Hi, we need a powered right hand for the fitting clinics that buy from our catalogue. Their patients have lost a hand below the elbow, and they want one hand for daily work: picking up a bottle, turning a key, carrying a bag. Plan for 300 a year. The clinics won't follow us far on price, so aim for about 2,500 dollars a hand in parts and assembly.

It should pinch with 70 N between fingertips and thumb, and with 60 N between the thumb and the side of the index finger, and the wearer must be able to change between the two under power. It has to open to at least 100 mm, close in 0.8 s and carry 3 kg. It must keep its grip with the power off, yet a helper must be able to force it open. The wrist is set by the other hand: at least 60° toward the palm and 40° back, any turn about the forearm in steps of 20° or less, and both must lock. Keep the palm under 65 mm thick (ball of the thumb aside) and 90 mm across the knuckles. Mass 510 g with the wrist. It's worn at -10 to 60 °C and will be dropped from 1 m. Outside it should feel soft, and a clinic must reach the electronics with hand tools.

It plugs into our existing forearm socket, which holds the battery (11.1 V), the muscle sensors and the switch. The hand may draw 22 W and takes its commands over the two-wire bus. On the hand's side the coupling is a 33 mm nose with a 29 mm latch groove, 1.8 mm wide and starting 4.3 mm from the end face, and a 36 mm shoulder behind it. The end has two key slots, 5 mm wide and 2 mm deep, and an 8 mm four-pole coaxial contact, flush in the middle.

The designer's answer:

**What 70 N asks of the knuckles**

1. *Load cases.* Index and middle finger press with 35 N each against 70 N on the thumb. The pads lie 80 mm from the knuckles and 84 mm from the thumb's hinge, so the fingers need 5.6 N m together and the thumb 5.9 N m. For 3 kg, two gripping faces at 70 N need a friction of 29 / 140 = 0.21, which calls for soft pads. With the arm level, 3 kg at the fingertips, 160 mm from the wrist, load it with 4.7 N m, and the hand's own weight makes that about 5.

**One drive or five**

2. *One motor closes all five digits.* The alternative is a small motor for each finger. A 12 mm gearmotor gives 50 mN m at up to 690 rpm. To hold 2.8 N m through a self-locking worm of 0.28 efficiency it needs 2,800 / 50 / 0.28 = 200:1. That turns the finger at 21°/s, so a 42° stroke takes 2 s against the 0.8 s allowed.

3. *The motor lies flat in the palm.* A long motor along the hand, with its reducer in line, would need a bevel stage to turn a crank that stands square to the palm. At 7.3 N m and 10 mm pitch radius its teeth would carry 730 N. A flat 45 mm motor over a flat 100:1 reducer needs no such stage, and the drive is 25.5 mm high from chassis floor to motor lid.

4. *Torque.* With the fingers turning 42° and the thumb 64° in 136° of crank, the mean demand is (5.6 × 42 + 5.9 × 64) / 136 = 4.5 N m before friction. The motor gives 65 mN m × 100 × 0.7 = 4.5 N m continuously, and 105 mN m, or 7.3 N m, for the moment of gripping. I estimate that half stroke needs all 7.3 N m with friction, and 3.8 as the pads meet, where the crank has more leverage. The current limit therefore follows the crank's angle.

**Holding on with the power off, and letting go when forced**

5. *A roller backlock, held by a spring that slips.* A worm in the main drive would hold too, but at 0.28 efficiency it would leave 1.8 N m of the 4.5. The backlock sits at the reducer's input, where a full grip returns only 7.3 × 0.7 / 100 = 51 mN m. A greased wire spring grips its ring with an estimated 75 mN m, so the drive slips at 75 × 100 / 0.7 = 10.7 N m, just under the reducer's repeated peak of 11. A fall or a helper can then move the fingers.

**From one crank to five digits**

6. *A yoke, not tendons.* Tendons only pull, and return springs would take grip force. A roller 5 mm off the disc's centre drives a sliding yoke by 5 × (sin 79° + sin 57°) = 9.1 mm, both ways. The yoke is 7075, 3 mm thick, on three flat-sided bronze guides. The roller presses with an estimated 700 N, too much for aluminium, so it runs on a bolted shoe of case-hardened 16MnCr5.

7. *Links that give way.* Each driven finger has a 10.5 mm lever, so its link pulls at least 2,800 / 10.5 = 267 N, and about 300 N as the pads meet. Cord inside polyurethane carries that at 300 / 3.1 mm² = 97 MPa, against about 3,000 for Vectran fibre, and the polyurethane folds when the finger is knocked shut. Ring and little finger hang on coil springs, so they yield round an object.

8. *Metal where the force is.* Index and middle finger have 7075 bones on a shared 17-4PH pin. The cores of ring and little finger are each printed in one piece from root to tip.

**A thumb that swings without losing its grip**

9. *A forked link closes the thumb* from a second crank pin, with at least 5,900 / 12.5 mm = 470 N. It is 7075, on a spherical bearing at the crank and a bronze trunnion at the thumb, so that it can follow the crank sideways.

10. *A worm swings it.* A 12 mm motor drives a hardened worm through a crossed helical pair. The lead angle is 4.8°, so 60 N of key pinch cannot turn it back while tooth friction stays above 0.08; greased, I expect about 0.1. The pinch's 3.6 N m about the swing axis put 3,600 / 15.25 = 236 N on the bronze segment's teeth. The drive gives 50 × 11 / 9 × 38 × 0.28 = 650 mN m, and I allow 300 for stretching the skin.

**A wrist set by the other hand**

11. *One slide locks both axes.* Its two teeth enter one of six notches, from 45° back to 75° toward the palm, counted from a rest position 6° back. Its dog enters one of 24 notches round the forearm axis. Under 5 N m each tooth carries about 190 N. Unlocked, springs centre the hand, and ten ball plungers index the rotation.

12. *Wires cross at the axis.* Two short wrist pins leave 8 mm free between them, so the leads bend there and hardly stretch. The coaxial contact turns in the socket, so no wire twists.

**A soft outside that comes off**

13. *Silicone covers over printed shells, none bonded.* Beads, flanges and a snap ring hold them. The back plate is a hatch lid with one screw, over the board. The covers leave 38 mm of the thumb's shank and 17 cm² of the back plate free, which would be hard PA12. So both have a silicone skin moulded on: 0.8 mm on the plate, and 1 mm on the shank, thinning to 0.3 at the tip. The shank's skin starts 8 mm past the edge that holds the snap ring, and is slim enough for the ring to pass.

**How each family is made at 300 a year**

- Frames, yoke, bones, housings: milled 7075, anodised. Castings would need tools and still need milling at every bearing seat.
- Cores, shells, clips, back plate: sintered PA12. There are twelve such shapes, and the cost aim rules out twelve injection tools. Hollow ones need a way out for the powder.
- Tips: silicone moulded over the cores. The skins of the thumb's shank and the back plate are moulded on too, over a primer. Index and middle finger share one tip and one bone, which saves a mould and a set-up.
- Covers: silicone, pressed over mandrels.
- Worm, helical gears, disc, slide, shoe: steel, hardened.
- Detent plate and retainer: laser-cut.
- Bought: both motors, reducer, backlock, crossed roller bearing, spherical bearing, ball joints, plungers, contact plug, standard pins and screws.

**Order of assembly**

1. Press the bearing and roller pin to the disc and bond in the encoder screw; set it into the chassis from the back.
2. Add reducer, slip spring, backlock and motor on its lid.
3. Screw on the knuckle fork. Fit roller and guides, then the yoke with its shoe, links and springs.
4. Pin the driven fingers, then add the bracket with the ring finger, and last the little finger.
5. Build the thumb aside, hinge it, and join its forked link.
6. Fit the collar ring, the centring pusher with its spring, the rocker and the centring pin, then the finished wrist on its two pins.
7. Mount the board and plug in four harnesses.
8. Close the shells; roll on the covers; slide the back plate home.

For service, the back plate's screw opens the hatch. To change the board, roll the covers back and lift the back shell.

**Check against the brief**

- 70 N pinch: to be tested. Half stroke has no torque to spare; if it falls short, the reducer needs a higher ratio, as the 22 W allow hardly any more current.
- 60 N key pinch: to be tested, greased and shaken; if the worm creeps back, it needs a smaller lead angle.
- 3 kg: to be tested on wet and smooth objects.
- Powered change of pinch: the thumb swings 60°; to be tested with the skin on, whose pull is an estimate.
- Opening 100 mm: I estimate 118; to be tested.
- Closing in 0.8 s: 117° at 225°/s is 0.52 s without load; to be tested.
- Grip without power, forced opening: missed. The slip torque follows the spring's friction, so it's to be tested on every hand. A dry spring would overload the reducer, and a helper might then fail to free someone's fingers. Before any hand goes to a patient, a sprung ball detent must take its place, set so that the disc slips at about 9 N m, midway between a full grip's 7.3 and the reducer's 11, and be tested dry and cold; room for it has to be found. As the pads meet, slipping it takes 70 × 9 / 3.8 = 166 N or more at the fingertips; ask the clinics if a helper can.
- Wrist: met, 69° toward the palm and 51° back from straight, and 15° steps; both lock, the flexion in six places.
- Coupling: met: nose 33 mm, groove 29 mm, 1.8 mm wide and 4.3 mm from the end, shoulder 36 mm, two key slots 5 × 2 mm, contact 8 mm and flush.
- Two-wire bus: the hand is wired for CAN; ask whether the socket speaks it.
- Size: met, under 58 mm thick over the drive and under 82 mm across the knuckles.
- 510 g: missed. My sum is about 588 g: palm 276, disc 47, yoke and links 27, fingers 73, thumb 91, wrist 74. The main motor and the reducer have nothing to spare, so before release 80 g must come out of the milled frames, and I doubt that these can give so much. Or would the clinics take 590 g?
- 22 W: 1.8 A × 11.1 V = 20 W, behind a 2 A fuse. Three full lithium cells give 12.6 V, so 22.7 W: at that voltage the limit must fall to 1.7 A; to be tested.
- -10 to 60 °C and the 1 m drop: to be tested.
- Soft outside: missed at the thumb's root, where the snap ring and the 8 mm shoulder that holds it stay hard PA12. Both need a soft layer, unless the clinics would take them hard.
- Electronics with hand tools: met, one M2 screw opens the hatch over the board.
- 2,500 dollars: not costed; parts and assembly must be priced before release. Printed parts, shared finger parts and bought drive units serve it.

The model doesn't yet have the changes called for here: above all, it still has the wire slip spring instead of the ball detent, and the milled frames at their full weight.

Three places want a life test: the yoke, the index bone's window under key pinch, and the root of the chassis's longer thumb lug. The palm shell is weak at its thin front edge, whose 1.1 mm must grow before the drop test. Nothing but the covers keeps water out, so the board needs a sealing coat.

design.py (build123d, millimetres) builds the pieces and their assembly, and ends with product, the parts list, where each made piece names the folder of its shop programs. Its other words: bodies: what moves as one, the first standing still; joins: how the copies of a body hold; joints: a tree, each at 0 in the pose drawn; stops: copies that meet at the end of a range; loops: pins that close a linkage; couples: gears, screws, belts and cables; followers: pushed along until they touch; springs: their two ends; order: each copy with the way it comes from, and how far; show: about six seconds of the product at work; stands: false if it is held, hung or bolted down; mounted: what a wall, door or bench holds; slings: cloth or cord fast to two bodies; part_of: the larger machine; yearly: how many are made in a year; spec: the ratings, loads, sizes and flows of such a product; drives: what moves each axis; tools: tool points with their payload; unit: two parts of one bought reducer or screw; harnesses: wires and cables with their ends, holds and runs, cut to length. Part 1 of 4:

FILE: design.py
"""Powered right hand prosthesis with a passive wrist: one flat drive closes all five digits, a second motor swings the thumb."""

import functools
import math

from build123d import *


# X runs to the fingertips, Y to the thumb, Z out of the back; the origin is the middle of the drive.
LIFT = 83.2

# Fits and screws
PLAY, SLIP, PRESS, LIGHT_PRESS, BUSH_PRESS, GLUE_GAP, EPOXY_GAP = 0.05, 0.02, 0.02, 0.01, 0.03, 0.03, 0.15
PITCH = {1.6: 0.35, 2: 0.4, 2.5: 0.45, 3: 0.5}
BLIND = {2: 6, 2.5: 8.5}  # depths of blind threads
CLEAR = {2: 2.3, 2.5: 2.8, 3: 3.3}
CAP_HEAD = {1.6: 3, 2: 3.8, 2.5: 4.5, 3: 5.5}
SUNK_HEAD, BUTTON_HEAD, NUT = 2.24, 0.56, {2: 4, 3: 5.5}
PIN, LINK_PIN, BALL_PIN, DOWEL, DOWEL_DEPTH = 4, 3, 2, 2, 5
BUSH_D, BUSH_L, WASHER_T, PIN_THREAD, DRIVER_SLOT, FLAT_DEPTH = 5.5, 4, 0.5, 5, (1, 0.6), 0.4

# Main drive, levels from the palm up
WISHBONE_Z, YOKE_Z, YOKE_T, SHOE_Z, SHOE_T = -20, -14.5, 3, -15.5, 2.7
FLOOR_Z, BEARING_Z, WALL_Z, SEAT_Z, REDUCER_Z, ROTOR_Z, TOP_Z, LID_Z, BOARD_Z, BOARD_T = -12.5, -11.5, -7.5, -6.5, 1, 3, 11.5, 13, 14.3, 1
HOUSING_D, MOTOR_BORE, REDUCER_D, REDUCER_PILOT_Z, FLOOR_D, FLOOR_EAR_D, LIP_D = 46.6, 44, 42, -4.5, 34.2, 6.4, 27
OUTPUT_BEARING, SHOULDER_D, ROTOR_BEARING = (20, 31, 5), 22.8, (4, 7, 2.5)  # RAU 2005 and MR74
ROTOR_BEARING_Z, TUBE_D, TUBE_BORE, TUBE_Z, PILOT_L = 5.5, 10, 6, 4.7, 1
LOCK_D, LOCK_HUB_D, LOCK_Z, LOCK_SPLIT_Z, SHAFT_END_Z, INPUT_Z = 20, 14, (-0.5, 2.7), 1.9, 0.5, -4
CLAW_R, CLAW_ANGLE, LOST_MOTION = 4.5, 30, 6
SLIP_WIRE, SLIP_Z, SLIP_WRAP, SLIP_BEND_R = 1.4, 1.8, 320, 2.2
SLIP_BORE = 19.25  # the slip spring's free bore, held within 0.05: the backlock's ring spreads it by 0.75
ROD_D, ROD_L, ROD_WAY, MAGNET, MAGNET_Z, CUP = 1.6, 20, 2, (4, 1.5), 12.3, (5.8, 1.3)
TAB_Y, TAB_W, TAB_END, TAB_Z = 10, 9, 31, 10


def polar(r, angle):
    return r * math.cos(math.radians(angle)), r * math.sin(math.radians(angle))


REDUCER_SCREWS = [polar(18.2, 53 + 90 * k) for k in range(4)]
DISC_SCREWS, DISC_SINK = [polar(6.5, angle) for angle in (90, 150, 210, 330)], (5.7, 3.2)
GUIDES = [polar(19.4, angle) for angle in (31, 180, 306)]  # the first stands between the two finger links
LID_SCREWS = [polar(25, angle) for angle in (50, 180, 340)]
BOARD_EDGE = [
    (-28, -3, 2), (-24.4, -3, 1), (-24.4, -12.2, 0.5), (-15, -12.2, 3), (-15, -18, 1.5), (20, -18, 3), (26.5, -12, 2), (26.5, -5, 2), (25.2, -2, 2),
    (25.2, 22.5, 1), (10, 22.5, 3), (2, 18, 3), (-17, 18, 3), (-24.4, 14, 2), (-24.4, 3, 1), (-28, 3, 2)
]
SOCKETS, VOLTS, PEAK_AMPS = {"J1": (-21.1, -7.1), "J2": (-21.1, 7.7), "J3": (18.2, 4.5), "J4": (21.8, 17.6)}, 11.1, 3.7
WRIST_NETS = ["CANH", "CANL", "GND", "GND", "VIN", "VIN"]
THUMB_NETS = ["THUMB_A", "THUMB_B", "GND", "ENC_A", "ENC_B", "+3V3"]
PHASE_NETS = ["PHASE_A", "PHASE_A", "PHASE_B", "PHASE_B", "PHASE_C", "PHASE_C"]
HALL_NETS = ["HALL_1", "HALL_2", "HALL_3", "+3V3", "GND"]

# Cranks and yoke; the disc turns from open to shut
GRIP_RANGE, PADS_MEET, KEY_PINCH = (-60, 76), 57, 54  # the pads have their full force well before the disc reaches its stop
CRANK_R, CRANK_PHASE, ROLLER_D, THUMB_CRANK_R, THUMB_PHASE, POST_D, POST_FILLET, JOURNAL_FILLET = 5, 3, 8, 7.6, 30, 6.4, 0.5, 0.3
ROLLER_AT, THUMB_CRANK = polar(CRANK_R, -90 - CRANK_PHASE), polar(THUMB_CRANK_R, THUMB_PHASE)
YOKE_RANGE = [CRANK_R * math.sin(math.radians(a + CRANK_PHASE)) + ROLLER_AT[0] for a in GRIP_RANGE]
POST_STOP_X = polar(THUMB_CRANK_R, THUMB_PHASE - GRIP_RANGE[0])[0] - POST_D / 2 + YOKE_RANGE[0]  # the yoke's window stops the post at both ends
POST_STOP_Y = polar(THUMB_CRANK_R, THUMB_PHASE - GRIP_RANGE[1])[1] - POST_D / 2
TRACK = (ROLLER_AT[0] - ROLLER_D / 2, ROLLER_AT[0] + ROLLER_D / 2)
TRACK_END_Y, TRACK_R, JAW_X, JAW_Y, JAW_R, SHOE_GAP = -9.3, 3.9, 6.4, -14, 6.2, 0.4  # the shoe's outer jaw opens the hand
ROLLER_LEDGE = 1.5  # the yoke reaches so far under the edge of the track, and keeps the roller on its pin
ROLLER_L, ROLLER_EDGE, ROLLER_CROWN = 3.9, 0.2, (0.003, 0.5)  # the crown's drop and length at each end
ROLLER_END_PLAY, ROLLER_PIN_L, ROLLER_PIN_TOP = 0.3, 12, SEAT_Z + 1.2
SHOE_LIP_W, SHOE_LIP_H, SHOE_LIP_Y, SHOE_LIP_R, SHOE_LIP_ROOT = 1.2, 1, (-6.4, 2), 1, 0.2  # deepens the flank that closes the hand
SHOE_LIP_X, LEDGE_Z = TRACK[0] - SHOE_LIP_W, FLOOR_Z - ROLLER_L - ROLLER_END_PLAY
GUIDE_W, GUIDE_FLAT, GUIDE_COLLAR, UNDER_YOKE = 4, 3, 7.2, YOKE_Z - YOKE_T
GUIDE_SCREW_Z = UNDER_YOKE - 0.1 - WASHER_T
SHOE_SCREWS, SHOE_DOWEL, SHOE_DOWEL_D = [(-10.5, -7), (-16, 6.7)], (-8, 0), 3
YOKE_EDGE = [
    (30.3, 24.8, 3.5), (30.3, -4, 3), (23.5, -11, 6), (19.5, -26, 3), (-4.7, -26, 2.5), (-1, -12.9, 4.3), (-14, -10.6, 6), (-25.6, -6.2, 2),
    (-25.6, 4.6, 1.5), (-18.5, 10, 4), (-7, 14, 8), (5, 20.5, 8)
]
NUT_STEP_Y, NUT_STEP_T = -20.1, 1.7
YOKE_WINDOW = [
    (TRACK[0] + ROLLER_LEDGE, -8, 2), (5.6, -8, 2), (7, POST_STOP_Y, 2), (14.5, POST_STOP_Y, 3), (14.5, 1.9, 5), (3.2, 11.2, 5),
    (POST_STOP_X, 11.2, 3.5), (POST_STOP_X, 5.6, 3.5), (TRACK[0] + ROLLER_LEDGE, 2.4, 2)
]
YOKE_RECESS = [
    (JAW_X + SHOE_GAP, JAW_Y - SHOE_GAP, JAW_R + SHOE_GAP), (JAW_X + SHOE_GAP, 5), (-5, 9.8, 2), (-30, 9.8), (-30, 3.7), (-13.8, 3.7, 1),
    (-13.8, JAW_Y - SHOE_GAP)
]
ROLLER_POCKET = [
    (TRACK[1], TRACK_END_Y, TRACK_R), (TRACK[1], 5), (SHOE_LIP_X - SHOE_LIP_ROOT, 5), (SHOE_LIP_X - SHOE_LIP_ROOT, TRACK_END_Y, TRACK_R)
]
SHOE_EDGE = [
    (JAW_X, JAW_Y, JAW_R), (JAW_X, 0.4, 2), (TRACK[1], 0.4, 0.5), (TRACK[1], TRACK_END_Y, TRACK_R), (TRACK[0], TRACK_END_Y, TRACK_R),
    (TRACK[0], 2.2, 1.5), (-8.4, 4.2, 2.8), (-8.4, 9.4, 3.5), (-18.7, 9.4, 2.5), (-18.7, 4, 2.5), (-11, 4, 2.8), (-11, -2.5, 2.8), (-13.3, -4.5, 2),
    (-13.3, -9.5, 2.5), (-6, JAW_Y, 4)
]
SWIVEL = (4, 12, 5, 3, 8)  # GE4C: bore, outside, ball width, ring width, ball

# Chassis
NECK_X, NECK_W, NECK_WALL, SPRING_SEAT_X, FRONT_X, FRONT_Z, SHELF_Z = -37, 30, 6.5, -27.6, 27.5, (-2.5, 8.5), 2.5
NECK_EDGE = [(NECK_X, -NECK_W / 2, 1), (-28, -NECK_W / 2, 4), (-21, -19.3, 4), (0, -19.3), (0, NECK_W / 2), (NECK_X, NECK_W / 2, 1)]
NECK_POCKET = [  # one half
    (-35, 8.4, 2.2), (NECK_X + NECK_WALL, 8.4, 1), (NECK_X + NECK_WALL, 12.9, 2.2), (-19.7, 12.9, 2.2), (-23.8, 3, 2.2), (SPRING_SEAT_X, 3, 0.5)
]
BEAM_EDGE = [(0, -17), (15, -17), (FRONT_X, -9, 1), (FRONT_X, 30.5, 1), (18.5, 30.5, 4), (16, 19)]
SHELF_EDGE = [(0, 0), (-14.8, -15), (-14.8, -26.5, 2.5), (7.6, -32.6, 3), (8.6, -27, 2.8), (21.5, -27, 3), (22.8, -21, 3), (22.8, 0)]
BRACKET_HEEL, BRACKET_BAY = [(-2.8, -20), (-2.8, -30, 2)], [(9.8, -27, 2.2), (21.5, -27, 3)]
BRACKET_Z, BRACKET_SCREWS, BRACKET_DOWELS = 7.5, [(18.5, -22.5), (4.3, -28.6)], [(12.5, -24.4), (-0.4, -26.8)]
TONGUES = {
    "ring": [(29, 12.6, 3), (26, BRACKET_Z, 3.3), (-5, BRACKET_Z), (-5, SHELF_Z), (30, SHELF_Z)],
    "little": [(15.5, BRACKET_Z), (-5, BRACKET_Z), (-5, SHELF_Z), (12, SHELF_Z, 3.3), (14.5, -2.6, 3)]
}
SIDE_EAR, BACK_SCREW, PALM_SCREW, PLATE_SCREW = (-12.3, -24.4), (20.5, 26.3), (-22, -15.3), (-20, -16.5)
PALM_FOOT, FOOT_D = (24.5, 29.4), 4.4
LINK_ROOM = [(22.6, FRONT_Z[0]), (21.2, WALL_Z + 0.5)]  # two steps, which clear the middle finger's link
BEAM_HOLE, BEAM_HOLES = 4, [(21, 22.4), (23.8, 14.2)]
LID_WINDOW, LID_WINDOWS = 11.5, [polar(14, 30 + 60 * k) for k in range(6)]

# Fingers: pivot, splay, roll of the arch, flexion, length to the seam
FINGERS = {
    "little": ((17.5, -35.5, 2), -7, 6, 20.5, 36),
    "ring": ((33, -20.5, 8), -3, 4, 35, 43),
    "middle": ((40, -1, 10), 0, 0, 32, 45.5),
    "index": ((40, 21, 10), 0, 0, 29, 42.5)
}
SEAM = {"little": (16.5, 17), "ring": (18, 18), "middle": (18.5, 19), "index": (18.5, 19)}  # width, thickness
# Roots, forks and links of the fingers
LEVER = {"little": polar(11.2, 55), "ring": polar(11, 36), "middle": polar(10.5, 36), "index": polar(10.5, 36)}
ROOT_R, ROOT_W, OUTER_ROOT_W, LINK_SLOT, TONGUE_W, STOP_FACE, BEND_BACK = 6.5, 11, 12.4, 5.4, 5, 5.5, 24
SHANK_BORE, BONE_L, BONE_W, BONE_ROOT_L, BONE_HUB_R, TANG, TANG_DROOP, TANG_FILLET = 7, 35.5, 6, 14.5, 5, (13, 6.5), 10, 1.5
BONE_HOLE = (5, (8, 0.6))
FORK_W, FORK_GAP, FORK_BASE, FORK_HOLE_Z, FORK_DOWEL_DEPTH = 15.4, 11.4, 3, 3, 4
FORK_SCREWS, FORK_DOWELS = [(y, FORK_HOLE_Z) for y in (1.5, 10, 18.5)], [(y, FORK_HOLE_Z) for y in (-4.3, 24.3)]
FORKS_W = FINGERS["index"][0][1] - FINGERS["middle"][0][1] + FORK_W
FORK_GAPS = [(0, FORK_GAP), ((FORKS_W - FORK_W) / 2, FORKS_W - 2 * FORK_W), (FORKS_W - FORK_W, FORK_GAP)]
LINK_L, LINK_EYE_R, LINK_NOSE, LINK_WAIST, THIMBLE, CORD = 21.2, 3.2, 5, 3, (4.2, 2.6), (1.4, 0.55)  # the cord's hank is so wide and thick
ANCHOR_D, ANCHOR_PIN_Z, ANCHOR_HOLE, ANCHOR_STUD, ANCHOR_RELIEF, ANCHOR_H = 5.6, 3.4, 3.1, 5.5, (2.3, 1), 6.5
LINK_GAP = ANCHOR_D + 0.4
STUDS, STUD_H, STUD_L, STUD_HOLE, BALL_D = {"ring": (13.5, -23.2), "little": (-1.5, -23.2)}, 3.8, 3.5, 2.1, 4.3
COIL_D, COIL_WIRE, COIL_PITCH, EYE_NECK, EYE_END, SHANK_D = 6.4, 0.9, 1, 4.3, 6.3, 4.55
# Soft tips from the seam on: along, up, bend, width, thickness
TIPS = {
    "middle": [
        (5.5, -1.5, 20, 19, 18.5), (13, -9, 34, 19, 18.5), (25.5, -15, 40, 18, 16), (32.5, -24.5, 48, 17, 15), (38.5, -32, 48, 16, 13.5),
        (42.5, -34, 48, 13.5, 9.5)
    ],
    "ring": [
        (5, -2.3, 19, 18.5, 17.5), (12, -10, 36, 19, 17), (25, -16, 40, 17.5, 15), (32, -25.5, 47, 16.5, 15), (38, -32, 47, 15.5, 13.5),
        (41, -34, 47, 13, 10)
    ],
    "little": [
        (4.5, -2.8, 19, 17, 16), (9, -9.5, 36, 17, 15), (17.5, -15.5, 48, 16, 15), (21.5, -23.5, 56, 15, 13.5), (26.5, -28, 56, 14, 11.5),
        (29, -31, 56, 12, 8)
    ],
    "thumb": [(5, -0.5, 12, 21.5, 20), (13, -3, 20, 22, 18.5), (22, -6.5, 20, 22, 17), (30, -9, 20, 22, 14.5), (36.5, -10, 20, 18.5, 10)],
}
TIPS["index"] = TIPS["middle"]
KEY_HOLES = {**{name: rows[3][:2] for name, rows in TIPS.items()}, "thumb": (25.5, -7.5)}
TIP_WALL, CORE_WALL, NAIL_DEPTH, DIMPLE_D = 2.5, 1.7, 0.5, 2.4

# Thumb: hinge on the chassis, worm stage, crossed helical stage and motor
HINGE_TURN, HINGE_OUT, HINGE_ALONG, HINGE_Z, HUB_R, CARRIER_W, CARRIER_T, LUG_T = -45, 28.5, 5, -7.5, 4, 10, 8.6, 2.9
THUMB_LEVER, LUG_OUT = HINGE_Z - WISHBONE_Z, CARRIER_W / 2 + 0.1 + LUG_T
LUG_FOOT = [(9, LUG_OUT), (20, LUG_OUT)]  # one half
TRUNNION, TRUNNION_WINDOW = (5.5, 7.6), (4.8, 3.4)
WISHBONE_GAP, WISHBONE_W, WISHBONE_T, WISHBONE_PAD, WISHBONE_END_R = 10.4, 16, 3.1, 2.8, 2
WISHBONE_EYE_D, WISHBONE_NECK, WISHBONE_FILLET = 16, 8, 4
WHEEL_AT, THUMB_POSE, OPPOSITION, LATERAL = (-10.4, 0, -1), 36, 23, 4
SWING_RANGE = (OPPOSITION - 60, OPPOSITION)  # in opposition the grip presses the thumb against its stop pin, not against the worm
STOP_R, STOP_PIN, STOP_SLOT = 9.5, 3, 3.2
STUB_D, STUB_HEX, STUB_END_D, STUB_BUSH_WALL = 9.5, 8, 7, 0.75
STUB_FILLET, STEP_FILLET, CHEEK_SINK = 1.5, 0.5, 0.8  # at the stub's root and at its two steps; the cheek clears the first
SWING_BUSH_L, STUB_WASHER = {STUB_D: 2, STUB_END_D: 3}, (2.7, 8, 0.8)  # the bushes end at the fillets; washer DIN 9021
WORM_MODULE, WHEEL_TEETH, WHEEL_W, THROAT_R, WORM_D, WORM_L, BACKLASH = 0.8, 38, 5, 5, 9.6, 9, 0.03
LEAD_ANGLE = math.degrees(math.asin(WORM_MODULE / WORM_D))
WORM_LEAD = math.pi * WORM_MODULE / math.cos(math.radians(LEAD_ANGLE))
WHEEL_D, HOB_R = WHEEL_TEETH * WORM_LEAD / math.pi, WORM_D / 2 + 1.25 * WORM_MODULE
WORM_X = round((WHEEL_D + WORM_D) / 2, 1) + PLAY
GEAR_MODULE, PINION_TEETH, GEAR_TEETH, GEAR_W, GEAR_HELIX, GEAR_CENTRES = 0.5, 9, 11, 3.4, 45, 7.1
CASE_R, CASE_SLOT, CHEEK_Z, CHEEK_R, CASE_END, WORM_BORE, PLUG, PLUG_Y = 7.3, 5.3, 6, 7.8, 11.5, 11.5, (12, 0.5), 8.5
JOURNAL_D, WORM_BUSH_D, WORM_FLOOR_Y, SLOT_FLOOR = 3, 4.5, -10.5, 17
SEGMENT_ENDS = (-38, 57)
SEGMENT_EDGE = [
    polar(30, SEGMENT_ENDS[1]), (*polar(13.5, SEGMENT_ENDS[1]), 1), (-6.6, 5, 6), (-6.6, -6, 6), (*polar(13.5, SEGMENT_ENDS[0]), 1),
    polar(30, SEGMENT_ENDS[0])
]
MOTOR_Y, MOTOR_RISE, MOTOR_D, MOTOR_L, MOTOR_SHAFT, SOCKET_D, SOCKET_L, PINION_BORE = -8, 23, 12, 44, 3, 14.6, 20, (8, 9.5)
KEY_W, KEY_TOP, SET_SCREW_AT, THUMB_SCREW_AT, THUMB_SCREW_TOP = 4.4, 8.7, 3, 16.5, 11.4
THUMB_L, THUMB_ROOT, THUMB_SEAM, THUMB_SHIFT, CUFF_AT, LEAD_AT = 50, (23, 19.5), (21, 19), 0.5, 12, polar(8.6, 75)
LEAD_X, THUMB_WALL = (MOTOR_L - 6, MOTOR_L - 2), 1.7
# The shank under its soft skin, and the skin's outside: along, width, thickness. The cuff's ring must pass over it.
THUMB_CORE, THUMB_SKIN = (21.4, 18.4), [(20, 23.4, 20.3), (43, 23, 20), (THUMB_L, 22, 19.2)]

# Wrist; X from the flexion axis
WRIST_AT, WRIST_POSE, FLEX_RANGE, LOCK_STEPS = (-52, 0, 3.8), 6, (-45, 75), (2, 3)
LOCK_AT = [0, *(end * k / steps for end, steps in zip(FLEX_RANGE, LOCK_STEPS) for k in range(1, steps + 1))]
ROCKER_R, CHEEK_Y, FLANGE, FLANGE_EAR, FLANGE_T, NOTCH = 13.5, (4, 8), (NECK_W, 21), 20.2, 4, (1.8, 1.5)
CHEEK_HOLE, CHEEK_HOLES = 4.6, [polar(7.4, 360 * k / 7) for k in range(1, 7)]
NECK_SCREWS = [(y, z) for y in (-11.3, 11.3) for z in (-7, 4)]
NECK_DOWELS = [(-11.3, -1.5), (11.3, -1.5)]
PLATE_X, BASE_X, SPIGOT_X, SPIGOT_D, RETAINER, CUFF_X = -14, (-21.5, -16.5), -27.5, 24, (28, 2.5), -30
WRIST_LUG_Y, WRIST_LUG_R, WRIST_PLATE, ARBOR, ARBOR_BORE = (8.1, 12.1), 6.4, (42, 30, 12.5), (11.5, 5.8), (10.2, 4.8)
BASE_POCKET, BASE_FLOOR = ((-6.5, 6.5), (2.2, 12.5)), -19
BASE_HOLE, BASE_HOLES = 3.5, [polar(21, half + side * angle) for half in (0, 180) for side in (-1, 1) for angle in (31, 43)]
BASE_HUB_D, BASE_RIM_X, SPIGOT_HOLE, SPIGOT_HOLES = 37.2, -18.7, 4.5, [polar(8.3, 60 * k) for k in range(1, 6)]
PLATE_HOLE, PLATE_HOLES = 6, [(0, -10.6), (0, 10.6)]
WRIST_SCREWS = [polar(13.4, 45 + 90 * k) for k in range(4)]
COUPLING_R, COUPLING_GROOVE, KEY_SLOT, BUSH_FLANGE = (18, 14.5, 16.5), (1.5, 3.3), (5, 2), 0.5
RETAINER_BORE, RETAINER_THREAD, RETAINER_SCREWS = 11, 7.5, [polar(9.3, 30 + 60 * k) for k in range(6)]
DETENT_R, DETENTS, PLUNGER, PLUNGER_BALL, PLUNGER_RISE, LOCK_PLUNGER_Y = 15.8, 24, (4, 5), 3, 0.7, 8
DETENT_PLUNGERS = [polar(DETENT_R, angle) for angle in range(0, 360, 30) if angle % 180]
DETENT_T, DETENT_HOLE, DETENT_PILOT, DETENT_TAB, DETENT_RIM, DETENT_NOTCH = 0.8, 2.4, (27.4, 0.7), 4.4, (17.7, 18.9), 2.1
RING_FACE = BASE_X[0] - 0.1 - DETENT_T
TOOTH_LEAD, PULLER_DEPTH = (1, 0.6), 2
SLIDE_T, SLIDE_X, SLIDE_TRAVEL, SLIDE_END, BUTTON, BUTTON_CAP = 1.7, -19.5, 4.4, 23.8, (4.6, 2.9, 7), 0.9
FINGER_ROOM = (24, [(-31.3, 0), (31.3, 0)])
CONTACT_D, CONTACT_X, CONTACT_LEADS, WRIST_BUSH_D = 8, -22.5, -3.3, 25.5
WIRE_WAY, GROMMET_BORE, GROMMET_D, GROMMET_L = (4.5, -4), 3.6, 5, 7.5
TORSION_D, TORSION_WIRE, TORSION_TURNS, TORSION_PITCH, TORSION_Y, TORSION_LEGS = 15, 1.5, 3, 1.6, 13, (16.3, 14)
FORK_LEG, ROCKER_LEG = -0.32, TORSION_TURNS + 0.255  # in turns of wire
# A sprung pin lies between two lobes on each lug, and holds the unlocked hand in the middle with 0.45 N m.
LOBE_R, LOBE_ANGLE, LUG_HOLE, CENTRING_PIN, PUSHER, PUSHER_SPIGOT = 2.2, 35, (6, -7.6), (3, 24), (7.2, 2.5), (4.4, 3)
LOBE_AT = polar(WRIST_LUG_R - LOBE_R, LOBE_ANGLE)
CENTRING_X = LOBE_AT[0] + math.sqrt((LOBE_R + CENTRING_PIN[0] / 2) ** 2 - LOBE_AT[1] ** 2)
CENTRING_LIFT = WRIST_LUG_R + CENTRING_PIN[0] / 2 - CENTRING_X
PUSH_WIRE, PUSH_D, PUSH_COILS, PUSH_FREE, PUSH_BORE = 1.4, 7.4, 6.5, 18.8, 7.8
PUSH_FITTED = SPRING_SEAT_X - WRIST_AT[0] - CENTRING_X - PUSHER[1]

# Clips for the leads
CLIP_BORE, CLIP_WALL, CLIP_MOUTH, CLIP_FOOT, CLIP_L = 2.3, 1, 1.3, 5, 3
CLIP_H = CLIP_BORE / 2 + CLIP_WALL

# Covers. Ovals are width, height and corner radius.
SKIN, SHELL, PALM_PAD, GROOVE = 1, 1.1, 2.3, (1.1, 2.6)
PALM_RIM, THUMB_BAY = 3.4, [(-25, 6, 4), (2, 17), (2, 25), (-25, 25)]  # the palm shell's free edge beside the thumb
# No cover is bonded: each is held by beads and flanges, and comes off for service
BEAD, SLEEVE_GROOVE, CUFF_BEAD, CUFF_RING = 0.8, 4.5, (2.6, 0.5), (0.35, 1.1)  # the ring's squeeze and wall
LIP_X, LIP_FLANGE, COLLAR_RING_T, LIP_CLAMP = (-34.4, -33.2), 2.4, 1.6, (-12, 5)
THUMB_CUFF = [size + 2 * SKIN - 0.3 for size in THUMB_ROOT]
BAND, BAND_L, BAND_WALL, BASE_BITE = (52, 43, 19), 14.4, 2.4, 0.8
RIB, RIB_T, RIB_DEPTH, BELLOWS_WALL = (50, 41, 18), 4.3, 2.4, 1
RIBS = [(-64.8, 5.5, 7), (-59.4, 5.2, 8), (-53.8, 5, 10), (-48, 4, 13)]  # x, z, lean
COLLAR = (-44, 2.8, 17)
PLATE_EDGE = [
    (-25, -20.5, 1), (-7, -25, 70), (15.5, -23.5, 9), (16.5, -10.5, 12), (22.5, -1, 12), (20, 17, 8), (-7, 17, 70), (-25, 14, 1), (-23, -3, 60)
]
SCREW_FLOOR, PLATE_SCREW_Z, SEAL_LIP, SQUEEZE = 2.5, 19.7, (2, 0.4), 0.1
# The plate is the lid of a hatch over the board; it slides home on three hooks, and its screw locks it
HATCH = [(-20, -10, 2), (-13.5, -10, 3), (-13.5, -19, 2), (11.5, -19, 1.5), (11.5, -8, 6), (16, -1, 6), (16, 12, 3), (-20, 12, 2)]
HOOKS, HOOK, PLATE_SLIDE, PLATE_T = [(-12.5, 12, 90), (8, 12, 90), (11.5, -13.5, 0)], (5, 1.1), 1.3, 1.7  # x, y, heading; width, reach
PLATE_SKIN = 0.8  # the plate's soft skin stands proud of the hand cover
COLLAR_QUARTER, COLLAR_L = [(24.7, 0), (24.4, 7.4), (20.8, 14.2), (14.6, 18.8), (7.3, 20.4), (0, 20.1)], 2.5
HEEL_FROM, HEEL_SLOPE = -12, 1.4  # below this height the collar stands back, so that the bellows can fold
SLEEVES, SEAM_GAP = {"little": (26, 1, 15.6, 18), "ring": (31, 1.5, 16.5, 18), "middle": (33, 1, 18, 18.5), "index": (33, 1, 18, 18.5)}, 0.2
CREASE_AT, CREASE = (-30.2, 0, 11), (0.6, 0.25)  # the line between the collar and the back: x, z, lean; width, depth
GROOVE_SHARE = [0.2, 0.8, 1, 1, 1, 1, 1, 1, 1, 0.8, 0.2] + [0] * 9
# Rings of the skin's cage, from the wrist forward. Each runs from the little finger's side over the back, then home across the palm.
PALM_RINGS = [
    [
        (-38, -28, 1), (-36, -27, 9), (-35, -22, 16), (-34, -15, 20), (-34, -7, 22), (-34, 0, 22), (-34, 7, 22), (-34, 15, 20.5), (-35, 23, 15),
        (-36, 29.5, 8), (-38.5, 32.5, 0), (-39, 31.5, -8.5), (-37, 26.5, -17.5), (-34, 17.5, -23), (-32, 8, -24), (-32, 0, -23.5), (-32, -8.5, -23.5),
        (-33, -15.5, -21.5), (-35.5, -23, -16.5), (-38.5, -28, -7.5)
    ],
    [
        (-29, -33, -0.5), (-28, -31, 9), (-27, -25, 16), (-26, -17, 20.5), (-25, -8, 22.5), (-25, 0, 23), (-25, 8, 23), (-25, 17.5, 20.5),
        (-26, 27.5, 15), (-28, 37, 7), (-30, 45, -2.5), (-32, 47, -16), (-32.5, 42.5, -29.5), (-32, 30.5, -33.5), (-29, 15.5, -29.5), (-27.5, 3, -27.5),
        (-28, -7.5, -26.5), (-28.5, -17.5, -23.5), (-29, -26, -18), (-30.5, -31.5, -9.5)
    ],
    [
        (-20, -37, 0), (-19, -35, 8.5), (-17, -28, 16), (-14, -19, 20.5), (-12, -10, 23), (-11, -1, 23.5), (-10, 8.5, 23.5), (-10, 18.5, 22),
        (-10, 29, 16.5), (-12, 39.5, 8), (-15.5, 52.5, -4), (-20, 59, -18), (-29, 55.5, -36.5), (-27, 38, -44), (-20, 19.5, -33), (-18.5, 5, -30),
        (-19.5, -7, -28), (-20.5, -18.5, -24), (-20.5, -28.5, -17.5), (-20, -35.5, -9)
    ],
    [
        (-10.5, -40, 0), (-9.5, -38, 8.5), (-6.5, -31, 15.5), (-1.5, -22, 20), (2.5, -13, 22.5), (5.5, -4, 24), (7.5, 5.5, 24.5), (8.5, 16, 24.5),
        (8.5, 25, 21.5), (7, 34, 13.5), (6, 41, -1), (5, 40, -14), (0, 35, -25), (-3, 28, -27), (-4.5, 16, -31), (-4.5, 4, -30.5), (-6.5, -8, -29.5),
        (-8.5, -20.5, -24), (-9, -32.5, -17.5), (-10, -38.5, -9)
    ],
    [
        (-3, -42, 0.5), (-1.5, -40, 8.5), (2.5, -33.5, 15), (8, -25.5, 19), (14, -16.5, 22), (19, -8, 23.5), (22, 1.5, 24), (24, 12, 24.5),
        (25, 22, 23.5), (24.5, 31.5, 16), (23, 36, 3.5), (22, 34.5, -10), (20, 31, -21), (16, 21, -27), (14, 11, -29.5), (10.5, 1, -30.5),
        (8, -10, -30.5), (4, -22, -24), (0.5, -32.5, -16.5), (-2.5, -40, -8)
    ],
]
GROOVE_RING = [
    (4.5, -44.5, 0.5), (5.5, -41.5, 9), (10, -35, 15), (16, -27, 18.5), (22.5, -19, 21.5), (28, -10.5, 23), (32.5, -1, 23.5), (35, 10, 24),
    (35.5, 21.5, 23.5), (35, 31.5, 16.5), (34.5, 35.5, 4.5), (34, 32.5, -10), (33.5, 27.5, -25), (31, 14.5, -26), (29, 4.5, -26.5), (26, -6.5, -27),
    (21, -15.5, -26.5), (15.5, -25, -23.5), (10, -35, -16.5), (6.5, -42, -7.5)
]
KNUCKLE_RINGS = [
    [
        (11.5, -47, 0), (13, -43.5, 9.5), (16, -37, 15.5), (22, -29, 19), (28.5, -20.5, 23), (33, -11, 23), (38, -1.5, 24.5), (39, 10, 23.5),
        (40, 21.5, 23.5), (40, 31, 17), (40.5, 34, 5), (41.5, 32, -8.5), (41, 25, -19.5), (40, 12.5, -21.5), (39, 1.5, -21), (35, -8, -21),
        (30, -18.5, -21), (25, -27, -20), (18.5, -37, -18), (13.5, -47, -12)
    ],
    [
        (20.5, -48, -1.5), (21.5, -45, 9), (24, -38.5, 15.5), (29, -30.5, 16), (37.5, -22.5, 24), (40, -12, 20), (45.5, -1.5, 25.5), (45.5, 10, 20.5),
        (47, 21.5, 23.5), (47, 30, 16), (46.5, 33, 5), (46.5, 30.5, -6), (47, 23, -11), (48, 11.5, -12), (47, 0, -12), (44, -9.5, -13.5),
        (39, -19, -14.5), (33.5, -29, -14), (27, -38.5, -16), (22.5, -46.5, -11)
    ],
    [
        (30, -47, -3), (32, -45, 5.5), (33.5, -39, 11), (35.5, -32, 8.5), (46.5, -22.5, 18.5), (48.5, -11.5, 11.5), (55.5, -1, 19.5),
        (53.5, 10.5, 13), (56, 22, 17.5), (55, 29, 10.5), (52.5, 31.5, 3), (51.5, 29, -5), (52, 22, -9), (54, 10.5, -5.5), (53, 0, -10),
        (49.5, -9, -8), (45, -19, -12.5), (38.5, -28.5, -8), (33, -36.5, -14), (31, -44.5, -10.5)
    ],
]
WEBS = [(37.5, -30, 0), (51, -10.5, 2), (55.5, 10.5, 3.5)]
# Ball of the thumb
THENAR_RING = [
    (-11.5, 33, -40.5), (-3, 29, -35), (0.5, 30.5, -30.5), (4.5, 34.5, -25), (6.5, 38.5, -18.5), (7.5, 45, -12.5), (3, 54, -12.5), (-7, 60.5, -17),
    (-12.5, 62.5, -26.5), (-18, 60.5, -37), (-21.5, 51.5, -47), (-18.5, 39, -45.5)
]

# Frames
FINGER_AT = {name: Pos(pivot) * Rot(Z=splay) * Rot(X=roll) * Rot(Y=flexion) for name, (pivot, splay, roll, flexion, _) in FINGERS.items()}
KNUCKLE_AT = {name: Pos(pivot) * Rot(Z=splay) * Rot(Y=flexion) for name, (pivot, splay, _, flexion, _) in FINGERS.items()}
CARRIER_AT = Rot(Z=HINGE_TURN) * Pos(-HINGE_OUT, HINGE_ALONG, HINGE_Z)
WHEEL_PLANE = Plane(WHEEL_AT, (0, *polar(1, -THUMB_POSE)), (1, 0, 0))
CASE_AT = CARRIER_AT * WHEEL_PLANE.location
WORM_PLANE = Plane((WORM_X, 0, 0), (1, 0, 0), (0, 1, 0))
MOTOR_PLANE = Plane(Pos(WORM_X, MOTOR_Y, 0) * Rot(Y=90 - MOTOR_RISE) * Pos(GEAR_CENTRES, 0, CASE_R))
MOTOR_IN_THUMB = Plane((0, -THUMB_SHIFT, 0), (0, 0, -1), (1, 0, 0))
THUMB_TIP_AT = Pos(X=THUMB_L) * Rot(X=180)
THUMB_AT = CASE_AT * MOTOR_PLANE.location * MOTOR_IN_THUMB.location.inverse()
ARM_AT = Pos(WRIST_AT) * Rot(Y=WRIST_POSE)
SIDE = Plane.XZ  # its normal is -Y


def point(place, *xyz):
    return (place * Pos(*xyz)).position


def way(place, *xyz):
    return point(place, *xyz) - place.position


def leaning(x, z, lean):
    """A plane across the wrist whose top leans toward the fingers."""
    return Plane(Pos(x, 0, z) * Rot(Y=lean) * Plane.YZ.location)


LINK_PINS = {name: point(KNUCKLE_AT[name], x, 0, -z) for name, (x, z) in LEVER.items()}
ANCHORS = {
    name: (LINK_PINS[name].X - math.sqrt(LINK_L**2 - (LINK_PINS[name].Z - YOKE_Z - ANCHOR_PIN_Z) ** 2), LINK_PINS[name].Y)
    for name in ("index", "middle")
}
STUD_BALLS = {name: Vector(*at, YOKE_Z + STUD_H) for name, at in STUDS.items()}
SPRING_SPAN = {name: (LINK_PINS[name] - ball).length for name, ball in STUD_BALLS.items()}
TRUNNION_AT, SWIVEL_AT = point(CARRIER_AT, 0, 0, -THUMB_LEVER), Vector(*THUMB_CRANK, WISHBONE_Z)
WISHBONE_L = (SWIVEL_AT - TRUNNION_AT).length


# Features that the pieces share


def outline(corners):
    """A polygon; a corner's third number is its radius."""
    edges, ends = [], []
    for before, corner, after in zip(corners[-1:] + corners[:-1], corners, corners[1:] + corners[:1]):
        at, r = Vector(*corner[:2]), corner[2] if len(corner) > 2 else 0
        back, on = (Vector(*before[:2]) - at).normalized(), (Vector(*after[:2]) - at).normalized()
        half = math.radians(back.get_angle(on)) / 2
        ends.append((at + back * (r / math.tan(half)), at + on * (r / math.tan(half))))
        if r:
            edges.append(Edge.make_three_point_arc(ends[-1][0], at + (back + on).normalized() * (r / math.sin(half) - r), ends[-1][1]))
    edges += [Edge.make_line(a[1], b[0]) for a, b in zip(ends, ends[1:] + ends[:1]) if (a[1] - b[0]).length > 1e-6]
    face = Face(Wire(edges))
    return face if face.normal_at().Z > 0 else -face


def mirrored(half):
    """The corners of a polygon that is symmetric about X."""
    return [*half, *[(x, -y, *radius) for x, y, *radius in half[::-1]]]


def hollow_corners(sketch):
    """The corners of a sketch in which a cutter leaves its radius."""
    face, found = sketch.sketch_local.face(), []
    for corner in face.vertices():
        at = Vector(corner)
        a, b = (e % 0 if (e @ 0 - at).length < 1e-4 else -(e % 1) for e in face.edges() if min((e @ t - at).length for t in (0, 1)) < 1e-4)
        if a.get_angle(b) < 175 and not face.is_inside(at + (a + b).normalized() * 0.05):
            found.append(corner)
    return found


def slab(shape, start, end, plane=Plane.XY, mode=Mode.ADD):
    """Extrudes a flat shape between two heights over a plane."""
    return extrude(plane.offset(start) * shape, amount=end - start, dir=plane.z_dir, mode=mode)


def boss(d, start, end, spots=((0, 0),), plane=Plane.XY, mode=Mode.ADD):
    with BuildSketch() as rounds:
        with Locations(*spots):
            Circle(d / 2)
    slab(rounds.sketch, start, end, plane, mode)


def bore(d, start, end, spots=((0, 0),), plane=Plane.XY):
    boss(d, start, end, spots, plane, Mode.SUBTRACT)


def block(u, v, start, end, plane=Plane.XY, mode=Mode.ADD, r=0):
    slab(outline([(u[0], v[0], r), (u[1], v[0], r), (u[1], v[1], r), (u[0], v[1], r)]), start, end, plane, mode)


def lathe(profile, plane=Plane.XY, mode=Mode.ADD):
    """Revolves a profile of radii and heights about the plane's normal."""
    revolve(plane.location * (SIDE * outline(profile)), Axis(plane.origin, plane.z_dir), mode=mode)


def lead_in(d, height, into, size=0.3, spots=((0, 0),), plane=Plane.XY):
    """Chamfers the mouth of a hole that goes down (-1) or up (1) from that height."""
    for spot in spots:
        lathe(
            [(0, height), (d / 2 + size, height), (d / 2 - 0.1, height + into * (size + 0.1)), (0, height + into * (size + 0.1))],
            Plane(plane.location * Pos(*spot)),
            Mode.SUBTRACT
        )


def ball(d, at=(0, 0, 0), mode=Mode.ADD):
    with Locations(at):
        Sphere(d / 2, mode=mode)


def hexagon(across):
    return outline([polar(across / math.sqrt(3), 60 * k) for k in range(6)])


def oval(size, inset=0.0):
    with BuildSketch() as shape:
        RectangleRounded(size[0] - 2 * inset, size[1] - 2 * inset, size[2] - inset)
    return shape.sketch.face()


def slot(a, b, width):
    with BuildSketch() as shape:
        SlotCenterPoint((Vector(a) + Vector(b)) / 2, b, width)
    return shape.sketch.face()


def ellipse(width, thickness, along, up=0.0, bend=0.0):
    """A section across a finger."""
    return Pos(along, 0, up) * Rot(Y=bend) * (Plane.YZ * Face(Wire([Edge.make_ellipse(width / 2, thickness / 2)])))


def sleeve(inside, outside, length, edge=0.2):
    with BuildPart() as part:
        lathe(
            [
                (inside / 2, 0), (outside / 2 - edge, 0), (outside / 2, edge), (outside / 2, length - edge), (outside / 2 - edge, length),
                (inside / 2, length)
            ]
        )
    return part.part


def flat_shaft(d=ROTOR_BEARING[0]):
    """The section of a shaft with a driving flat."""
    with BuildSketch() as shape:
        Circle(d / 2)
        with Locations((d - FLAT_DEPTH, 0)):
            Rectangle(d, d, mode=Mode.SUBTRACT)
    return shape.sketch.face()


def helical_teeth(module, teeth, helix, width):
    """A right-handed involute gear about Z, with a gap on +X half way up."""
    slant = math.cos(math.radians(helix))
    pitch_r = module * teeth / slant / 2
    pressure = math.atan(math.tan(math.radians(20)) / slant)
    base_r, root_r, tip_r = pitch_r * math.cos(pressure), pitch_r - 1.25 * module, pitch_r + module
    involute = lambda angle: math.tan(angle) - angle
    half = lambda r: math.degrees(
        (math.pi * module / 2 - BACKLASH) / slant / pitch_r / 2 + involute(pressure) - involute(math.acos(min(1, base_r / r)))
    )
    radii = [root_r + (tip_r - root_r) * k / 5 for k in range(6)]
    edges, flanks = [], []
    for k in range(teeth):
        middle = (k + 0.5) * 360 / teeth
        rising, falling = ([Vector(polar(r, middle + side * half(r))) for r in radii[::-side]] for side in (-1, 1))
        edges += [Edge.make_spline(rising), Edge.make_three_point_arc(rising[-1], polar(tip_r, middle), falling[0]), Edge.make_spline(falling)]
        flanks.append((rising[0], falling[-1]))
    edges += [Edge.make_line(a[1], b[0]) for a, b in zip(flanks, flanks[1:] + flanks[:1])]
    twist = math.degrees(width * math.tan(math.radians(helix)) / pitch_r)
    return Solid.extrude_linear_with_rotation(Pos(Z=-width / 2) * Rot(Z=-twist / 2) * Face(Wire(edges)), (0, 0, -width / 2), (0, 0, width), twist)


# Chassis and main drive

CARRIER_PLAN = Plane(Pos(Z=-HINGE_Z) * CARRIER_AT)
HINGE_PLANE = Plane(CARRIER_AT * SIDE.location)
NECK_PLANE = Plane.YZ.shift_origin((0, 0, WRIST_AT[2]))


def housing_outline(*more):
    """The round housing with the ears of the lid, and what else stands at one level."""
    with BuildSketch() as plan:
        with Locations(Rot(Z=180)):
            Circle(HOUSING_D / 2)
        with Locations(*LID_SCREWS):
            Circle(2.5)
        for shape in more:
            add(shape)
        fillet(hollow_corners(plan), 3.2)
    return plan.sketch.face()


def floor_outline():
    """The ring round the output bearing, with an ear for each screw or pair of screws, and the foot of the thumb's lugs."""
    with BuildSketch() as plan:
        with Locations(Rot(Z=180)):
            Circle(FLOOR_D / 2)
        for ear in ((GUIDES[0], REDUCER_SCREWS[0]), (GUIDES[2], REDUCER_SCREWS[3]), (GUIDES[1],), *zip(REDUCER_SCREWS[1:3])):
            add(slot((0, 0), *ear, FLOOR_EAR_D) if len(ear) == 1 else Face(outline([(0, 0), *ear]).outer_wire().offset_2d(FLOOR_EAR_D / 2)))
        add(CARRIER_PLAN * outline(mirrored(LUG_FOOT)))
        fillet(hollow_corners(plan), 1.6)
    return plan.sketch.face()

def make_chassis():
    neck = outline(NECK_EDGE)
    front = outline(BEAM_EDGE)
    shelf = outline(SHELF_EDGE)
    with BuildPart() as chassis:
        slab(housing_outline(neck), WALL_Z, FRONT_Z[0])
        slab(housing_outline(neck, front, shelf), FRONT_Z[0], SHELF_Z)
        slab(housing_outline(neck, front), SHELF_Z, FRONT_Z[1])
        slab(housing_outline(neck), FRONT_Z[1], TOP_Z)
        slab(floor_outline(), FLOOR_Z, WALL_Z)
        for x, z in LINK_ROOM:
            block((x, 40), (-14, 14), FLOOR_Z, z, mode=Mode.SUBTRACT)
        lug = outline([(-HUB_R, -HUB_R, HUB_R), (15, -HUB_R), (15, HUB_R), (-HUB_R, HUB_R, HUB_R)])
        for side in (-1, 1):
            slab(lug, side * (LUG_OUT - LUG_T), side * LUG_OUT, HINGE_PLANE)
        slab(outline(mirrored(NECK_POCKET)), WALL_Z, TOP_Z, mode=Mode.SUBTRACT)
        bore(MOTOR_BORE, REDUCER_PILOT_Z, TOP_Z)
        bore(REDUCER_D, SEAT_Z, TOP_Z)
        bore(OUTPUT_BEARING[1] + SLIP, BEARING_Z, TOP_Z)  # the reducer keeps the outer ring in
        bore(LIP_D, FLOOR_Z, TOP_Z)
        for d, z in ((MOTOR_BORE, TOP_Z), (REDUCER_D, REDUCER_PILOT_Z), (OUTPUT_BEARING[1], SEAT_Z)):
            lead_in(d, z, -1)
        block((10, 30), (TAB_Y - TAB_W / 2 - 0.5, TAB_Y + TAB_W / 2 + 0.5), TAB_Z, TOP_Z, mode=Mode.SUBTRACT)
        bore(2.5, FLOOR_Z, SEAT_Z, [*REDUCER_SCREWS, *GUIDES])
        bore(SLIP_WIRE + 0.1, -HOUSING_D / 2, 0, [(0, SLIP_Z)], SIDE)
        bore(2, TOP_Z - BLIND[2], TOP_Z, [*LID_SCREWS, PLATE_SCREW])
        bore(3, FRONT_Z[0], SHELF_Z, BRACKET_SCREWS)
        bore(DOWEL - PRESS, FRONT_Z[0], SHELF_Z, BRACKET_DOWELS)
        bore(2, FRONT_Z[0], SHELF_Z, [SIDE_EAR])
        bore(BEAM_HOLE, *FRONT_Z, BEAM_HOLES)
        bore(2, FRONT_Z[1] - BLIND[2], FRONT_Z[1], [BACK_SCREW])
        bore(2, WALL_Z, WALL_Z + BLIND[2], [PALM_SCREW])
        bore(2.5, FRONT_X - BLIND[2.5], FRONT_X, FORK_SCREWS, Plane.YZ)
        bore(DOWEL - PRESS, FRONT_X - FORK_DOWEL_DEPTH, FRONT_X, FORK_DOWELS, Plane.YZ)
        bore(3, NECK_X, NECK_X + NECK_WALL + 2, NECK_SCREWS, NECK_PLANE)
        bore(PUSH_BORE, NECK_X, SPRING_SEAT_X - 1, plane=NECK_PLANE)
        bore(DOWEL - PRESS, NECK_X, NECK_X + DOWEL_DEPTH, NECK_DOWELS, NECK_PLANE)
        bore(PIN - PRESS, -LUG_OUT, LUG_OUT, plane=HINGE_PLANE)
    return chassis.part


def make_motor_lid():
    with BuildPart() as lid:
        boss(MOTOR_BORE - 0.04, TOP_Z - PILOT_L, TOP_Z)
        bore(MOTOR_BORE - 3, TOP_Z - PILOT_L, TOP_Z)
        block((10, 30), (TAB_Y - TAB_W / 2 - 0.5, TAB_Y + TAB_W / 2 + 0.5), TOP_Z - PILOT_L, TOP_Z, mode=Mode.SUBTRACT)
        slab(housing_outline(), TOP_Z, LID_Z)
        boss(4.6, LID_Z, BOARD_Z, LID_SCREWS)
        boss(TUBE_D - GLUE_GAP, TUBE_Z, TOP_Z)
        chamfer(lid.edges().sort_by(Axis.Z)[0], 0.3)
        bore(ROTOR_BEARING[1] - LIGHT_PRESS, ROTOR_BEARING_Z, LID_Z)
        lead_in(ROTOR_BEARING[1], LID_Z, -1)
        bore(TUBE_BORE, TUBE_Z, LID_Z)
        bore(LID_WINDOW, TOP_Z, LID_Z, LID_WINDOWS)
        bore(CLEAR[2], TOP_Z, BOARD_Z, LID_SCREWS)
    return lid.part


def make_stator():
    with BuildPart() as stator:
        boss(35.6, TUBE_Z, TOP_Z - 1)
        with BuildSketch() as gaps:
            with PolarLocations(14, 12):
                Rectangle(9, 1)
        slab(gaps.sketch, TUBE_Z, TOP_Z - 1, mode=Mode.SUBTRACT)
        boss(40.4, TOP_Z - 1, TOP_Z)
        block((0, TAB_END), (TAB_Y - TAB_W / 2, TAB_Y + TAB_W / 2), TOP_Z - 1, TOP_Z, r=1)
        bore(TUBE_D, TUBE_Z, TOP_Z)
    return stator.part


def make_rotor():
    top = ROTOR_BEARING_Z + 2 * ROTOR_BEARING[2]
    with BuildPart() as rotor:
        lathe(
            [
                (0, ROTOR_Z), (21.4, ROTOR_Z, 0.6), (21.4, 10.1), (18.2, 10.1), (18.2, ROTOR_Z + 1), (2.4, ROTOR_Z + 1), (2.4, ROTOR_BEARING_Z),
                (2, ROTOR_BEARING_Z), (2, top), (0, top)
            ]
        )
        slab(flat_shaft(), SHAFT_END_Z, ROTOR_Z)
        bore(ROD_WAY, SHAFT_END_Z, top)
    return rotor.part


def make_backlock_ring():
    with BuildPart() as ring:
        boss(LOCK_D, *LOCK_Z)
        chamfer(ring.edges().sort_by(Axis.Z)[0], 0.5)
        bore(LOCK_HUB_D + 0.1, *LOCK_Z)
    return ring.part


SLIP_R, SLIP_FREE_R = (LOCK_D + SLIP_WIRE - PLAY) / 2, (SLIP_BORE + SLIP_WIRE) / 2  # spread on the ring, and as wound
SLIP_FREE = SLIP_WRAP * (SLIP_R / SLIP_FREE_R - 1)  # the coil is bent so many degrees further than it sits
SLIP_LEAD = math.degrees(math.asin(SLIP_BEND_R / (SLIP_R + SLIP_BEND_R)))  # the coil begins so far from the leg
SLIP_LEG = (HOUSING_D / 2 + 0.5, polar(SLIP_R + SLIP_BEND_R, SLIP_LEAD)[0])


def make_slip_spring():
    """Wound to SLIP_BORE and spread onto the backlock's ring. Greased, it holds a grip with 75 mN m, and slips from about 11 N m at the disc."""
    with BuildPart() as spring:
        with BuildLine():
            leg = Line((0, SLIP_LEG[0]), (0, SLIP_LEG[1]))
            bend = JernArc(leg @ 1, leg % 1, SLIP_BEND_R, 90 - SLIP_LEAD)
            JernArc(bend @ 1, bend % 1, SLIP_R, -SLIP_WRAP)
        with BuildSketch(Plane(leg @ 0, z_dir=leg % 0)):
            Circle(SLIP_WIRE / 2)
        sweep()
    return spring.part


def claws(angle, inside):
    with BuildSketch() as shape:
        for k in range(3):
            add(outline([(0, 0), polar(LOCK_D, 120 * k - angle / 2), polar(LOCK_D, 120 * k + angle / 2)]))
        Circle(inside, mode=Mode.SUBTRACT)
    return shape.sketch


def make_backlock_driver():
    """Sits on the motor's shaft. Its claws first push the rollers free, then turn the cam."""
    with BuildPart() as driver:
        slab(claws(CLAW_ANGLE, CLAW_R), LOCK_Z[0] + 0.2, LOCK_Z[1])
        boss(LOCK_D, LOCK_SPLIT_Z, LOCK_Z[1])
        boss(6, SHAFT_END_Z, LOCK_Z[1])
        boss(LOCK_HUB_D, *LOCK_Z, mode=Mode.INTERSECT)
        slab(flat_shaft(), *LOCK_Z, mode=Mode.SUBTRACT)
    return driver.part


def make_backlock_cam():
    """Turns the reducer by a shaft of its own. Driven from that side, it wedges its rollers against the ring."""
    with BuildPart() as cam:
        boss(LOCK_HUB_D, LOCK_Z[0], LOCK_SPLIT_Z - PLAY)
        slab(claws(CLAW_ANGLE + 2 * LOST_MOTION, CLAW_R - 0.1), *LOCK_Z, mode=Mode.SUBTRACT)
        bore(6 + PLAY, SHAFT_END_Z - 0.1, LOCK_Z[1])
        slab(flat_shaft(), INPUT_Z + 0.5, LOCK_Z[0])
        bore(ROD_WAY, INPUT_Z, LOCK_Z[1])
    return cam.part


def make_reducer_housing():
    with BuildPart() as housing:
        lathe(
            [
                (LIP_D / 2, SEAT_Z), (REDUCER_D / 2 - 0.3, SEAT_Z), (REDUCER_D / 2 - 0.02, SEAT_Z + 0.3), (REDUCER_D / 2 - 0.02, REDUCER_Z),
                ((LOCK_D + PLAY) / 2, REDUCER_Z), ((LOCK_D + PLAY) / 2, LOCK_Z[0]), (7.5, LOCK_Z[0]), (7.5, -1.4), (LIP_D / 2, -1.4)
            ]
        )
        bore(2.7, SEAT_Z, REDUCER_Z, REDUCER_SCREWS)
        bore(CAP_HEAD[2.5] + 0.2, REDUCER_Z - 2.5, REDUCER_Z, REDUCER_SCREWS)
    return housing.part


def make_reducer_input():
    with BuildPart() as eccentric:
        boss(6, INPUT_Z, LOCK_Z[0])
        slab(flat_shaft(), INPUT_Z, LOCK_Z[0], mode=Mode.SUBTRACT)
    return eccentric.part


def make_reducer_output():
    shoulder, r = SHOULDER_D / 2, LIP_D / 2 - PLAY
    with BuildPart() as output:
        lathe([(1.2, SEAT_Z), (shoulder, SEAT_Z), (shoulder, SEAT_Z + 0.3), (r, SEAT_Z + 0.3), (r, -1.5), (3.05, -1.5), (3.05, -4.1), (1.2, -4.1)])
        bore(3, SEAT_Z, -1.5, DISC_SCREWS)
        bore(PIN + PLAY, SEAT_Z, SEAT_Z + 1.8, [ROLLER_AT])
    return output.part


def make_bearing_ring(size, outer):
    inside, outside, width = size
    race = inside + 0.36 * (outside - inside)
    return sleeve(race + 0.06, outside, width, 0.15) if outer else sleeve(inside, race, width, 0.05)


def post_profile():
    """The thumb's crank post from its tip to its root."""
    low, high = WISHBONE_Z - SWIVEL[2] / 2, WISHBONE_Z + SWIVEL[2] / 2
    tip, shank = (SWIVEL[0] + LIGHT_PRESS) / 2, POST_D / 2
    return [
        (0, low), (tip - 0.3, low), (tip, low + 0.3), (tip, high, JOURNAL_FILLET), (shank - 0.7, high), (shank, high + 0.7),
        (shank, FLOOR_Z, POST_FILLET), (shank + POST_FILLET, FLOOR_Z), (0, BEARING_Z)
    ]


def make_drive_disc():
    """A steel crank with its post in one piece; the screws clamp the bearing's inner ring between it and the reducer's output."""
    r, shoulder = (OUTPUT_BEARING[0] + LIGHT_PRESS) / 2, SHOULDER_D / 2
    with BuildPart() as disc:
        lathe([(0, FLOOR_Z), (shoulder, FLOOR_Z), (shoulder, BEARING_Z), (r, BEARING_Z), (r, SEAT_Z - 0.3), (r - 0.3, SEAT_Z), (0, SEAT_Z)])
        lathe(post_profile(), Plane.XY.shift_origin((*THUMB_CRANK, 0)))
        bore(CLEAR[3], FLOOR_Z, SEAT_Z, DISC_SCREWS)
        bore(DISC_SINK[0], FLOOR_Z, FLOOR_Z + DISC_SINK[1], DISC_SCREWS)
        for d, at in ((PIN - PRESS, ROLLER_AT), (ROD_D + PLAY, (0, 0))):
            bore(d, FLOOR_Z, SEAT_Z, [at])
        bore(CAP_HEAD[ROD_D] + 0.2, FLOOR_Z, MAGNET_Z - ROD_L)
    return disc.part


def roller_tread():
    """Crowned toward both ends, so that no edge bears on the shoe."""
    r, (drop, length) = (ROLLER_D - 0.06) / 2, ROLLER_CROWN
    half = [(r - drop, ROLLER_EDGE), (r, ROLLER_EDGE + length)]
    return [*half, *[(x, ROLLER_L - z) for x, z in half[::-1]]]


def make_cam_roller():
    """Hardened to 60 HRC; it runs greased on its pin and in the shoe."""
    tread, inside = roller_tread(), (PIN + PLAY) / 2
    end = tread[0][0] - ROLLER_EDGE
    with BuildPart() as roller:
        lathe([(inside, 0), (end, 0), *tread, (end, ROLLER_L), (inside, ROLLER_L)])
    return roller.part


def make_magnet_cup():
    """Screwed onto the encoder's screw until the magnet meets its tip; the controller learns the zero at the open stop."""
    with BuildPart() as cup:
        boss(CUP[0], -CUP[1], MAGNET[1] - 0.2)
        bore(MAGNET[0] + PLAY, 0, MAGNET[1])
        bore(ROD_D, -CUP[1], 0)
    return cup.part


def make_board():
    with BuildPart() as board:
        slab(outline(BOARD_EDGE), 0, BOARD_T)
        bore(2.2, 0, BOARD_T, LID_SCREWS)
    return board.part


# Yoke and links


def yoke_outline():
    with BuildSketch() as plate:
        add(outline(YOKE_EDGE))
        add(outline(YOKE_WINDOW), mode=Mode.SUBTRACT)
        for x, y in GUIDES:
            add(slot((x + YOKE_RANGE[0] - GUIDE_FLAT / 2, y), (x + YOKE_RANGE[1] + GUIDE_FLAT / 2, y), GUIDE_W), mode=Mode.SUBTRACT)
    return plate.sketch


def make_yoke():
    with BuildPart() as yoke:
        slab(yoke_outline(), -YOKE_T, 0)
        slab(outline(YOKE_RECESS), SHOE_Z - YOKE_Z, 0, mode=Mode.SUBTRACT)
        slab(outline(ROLLER_POCKET), LEDGE_Z - YOKE_Z, 0, mode=Mode.SUBTRACT)
        bore(ANCHOR_HOLE, -YOKE_T, 0, ANCHORS.values())
        block((-30, 30), (-30, NUT_STEP_Y), -YOKE_T, -NUT_STEP_T, mode=Mode.SUBTRACT)
        bore(STUD_HOLE, -YOKE_T, 0, STUDS.values())
        bore(CLEAR[2.5], -YOKE_T, 0, SHOE_SCREWS)
        bore(SHOE_DOWEL_D, -YOKE_T, 0, [SHOE_DOWEL])
    return yoke.part


def make_cam_shoe():
    """Its track and outer jaw are case-hardened to 60 HRC, and the track is ground; the threads and the dowel's hole stay soft."""
    with BuildPart() as shoe:
        block((-30, 30), (-30, 30), 0, SHOE_T)
        block((SHOE_LIP_X, ROLLER_AT[0]), SHOE_LIP_Y, -SHOE_LIP_H, 0, r=SHOE_LIP_R)
        fillet(shoe.edges(Select.LAST).group_by(Axis.Z)[-1], SHOE_LIP_ROOT)
        slab(outline(SHOE_EDGE), -SHOE_LIP_H, SHOE_T, mode=Mode.INTERSECT)
        bore(2.5, 0, SHOE_T, SHOE_SCREWS)
        bore(SHOE_DOWEL_D - PRESS, 0, SHOE_T, [SHOE_DOWEL])
    return shoe.part


def make_guide_bush():
    """Its two flats take the yoke's side force, and its collar the lift of the links."""
    low = GUIDE_SCREW_Z + WASHER_T
    with BuildPart() as guide:
        boss(GUIDE_COLLAR, YOKE_Z + PLAY, FLOOR_Z)
        slab(slot((-GUIDE_FLAT / 2, 0), (GUIDE_FLAT / 2, 0), GUIDE_W - 0.08), low, FLOOR_Z)
        bore(2.6, low, FLOOR_Z)
    return guide.part
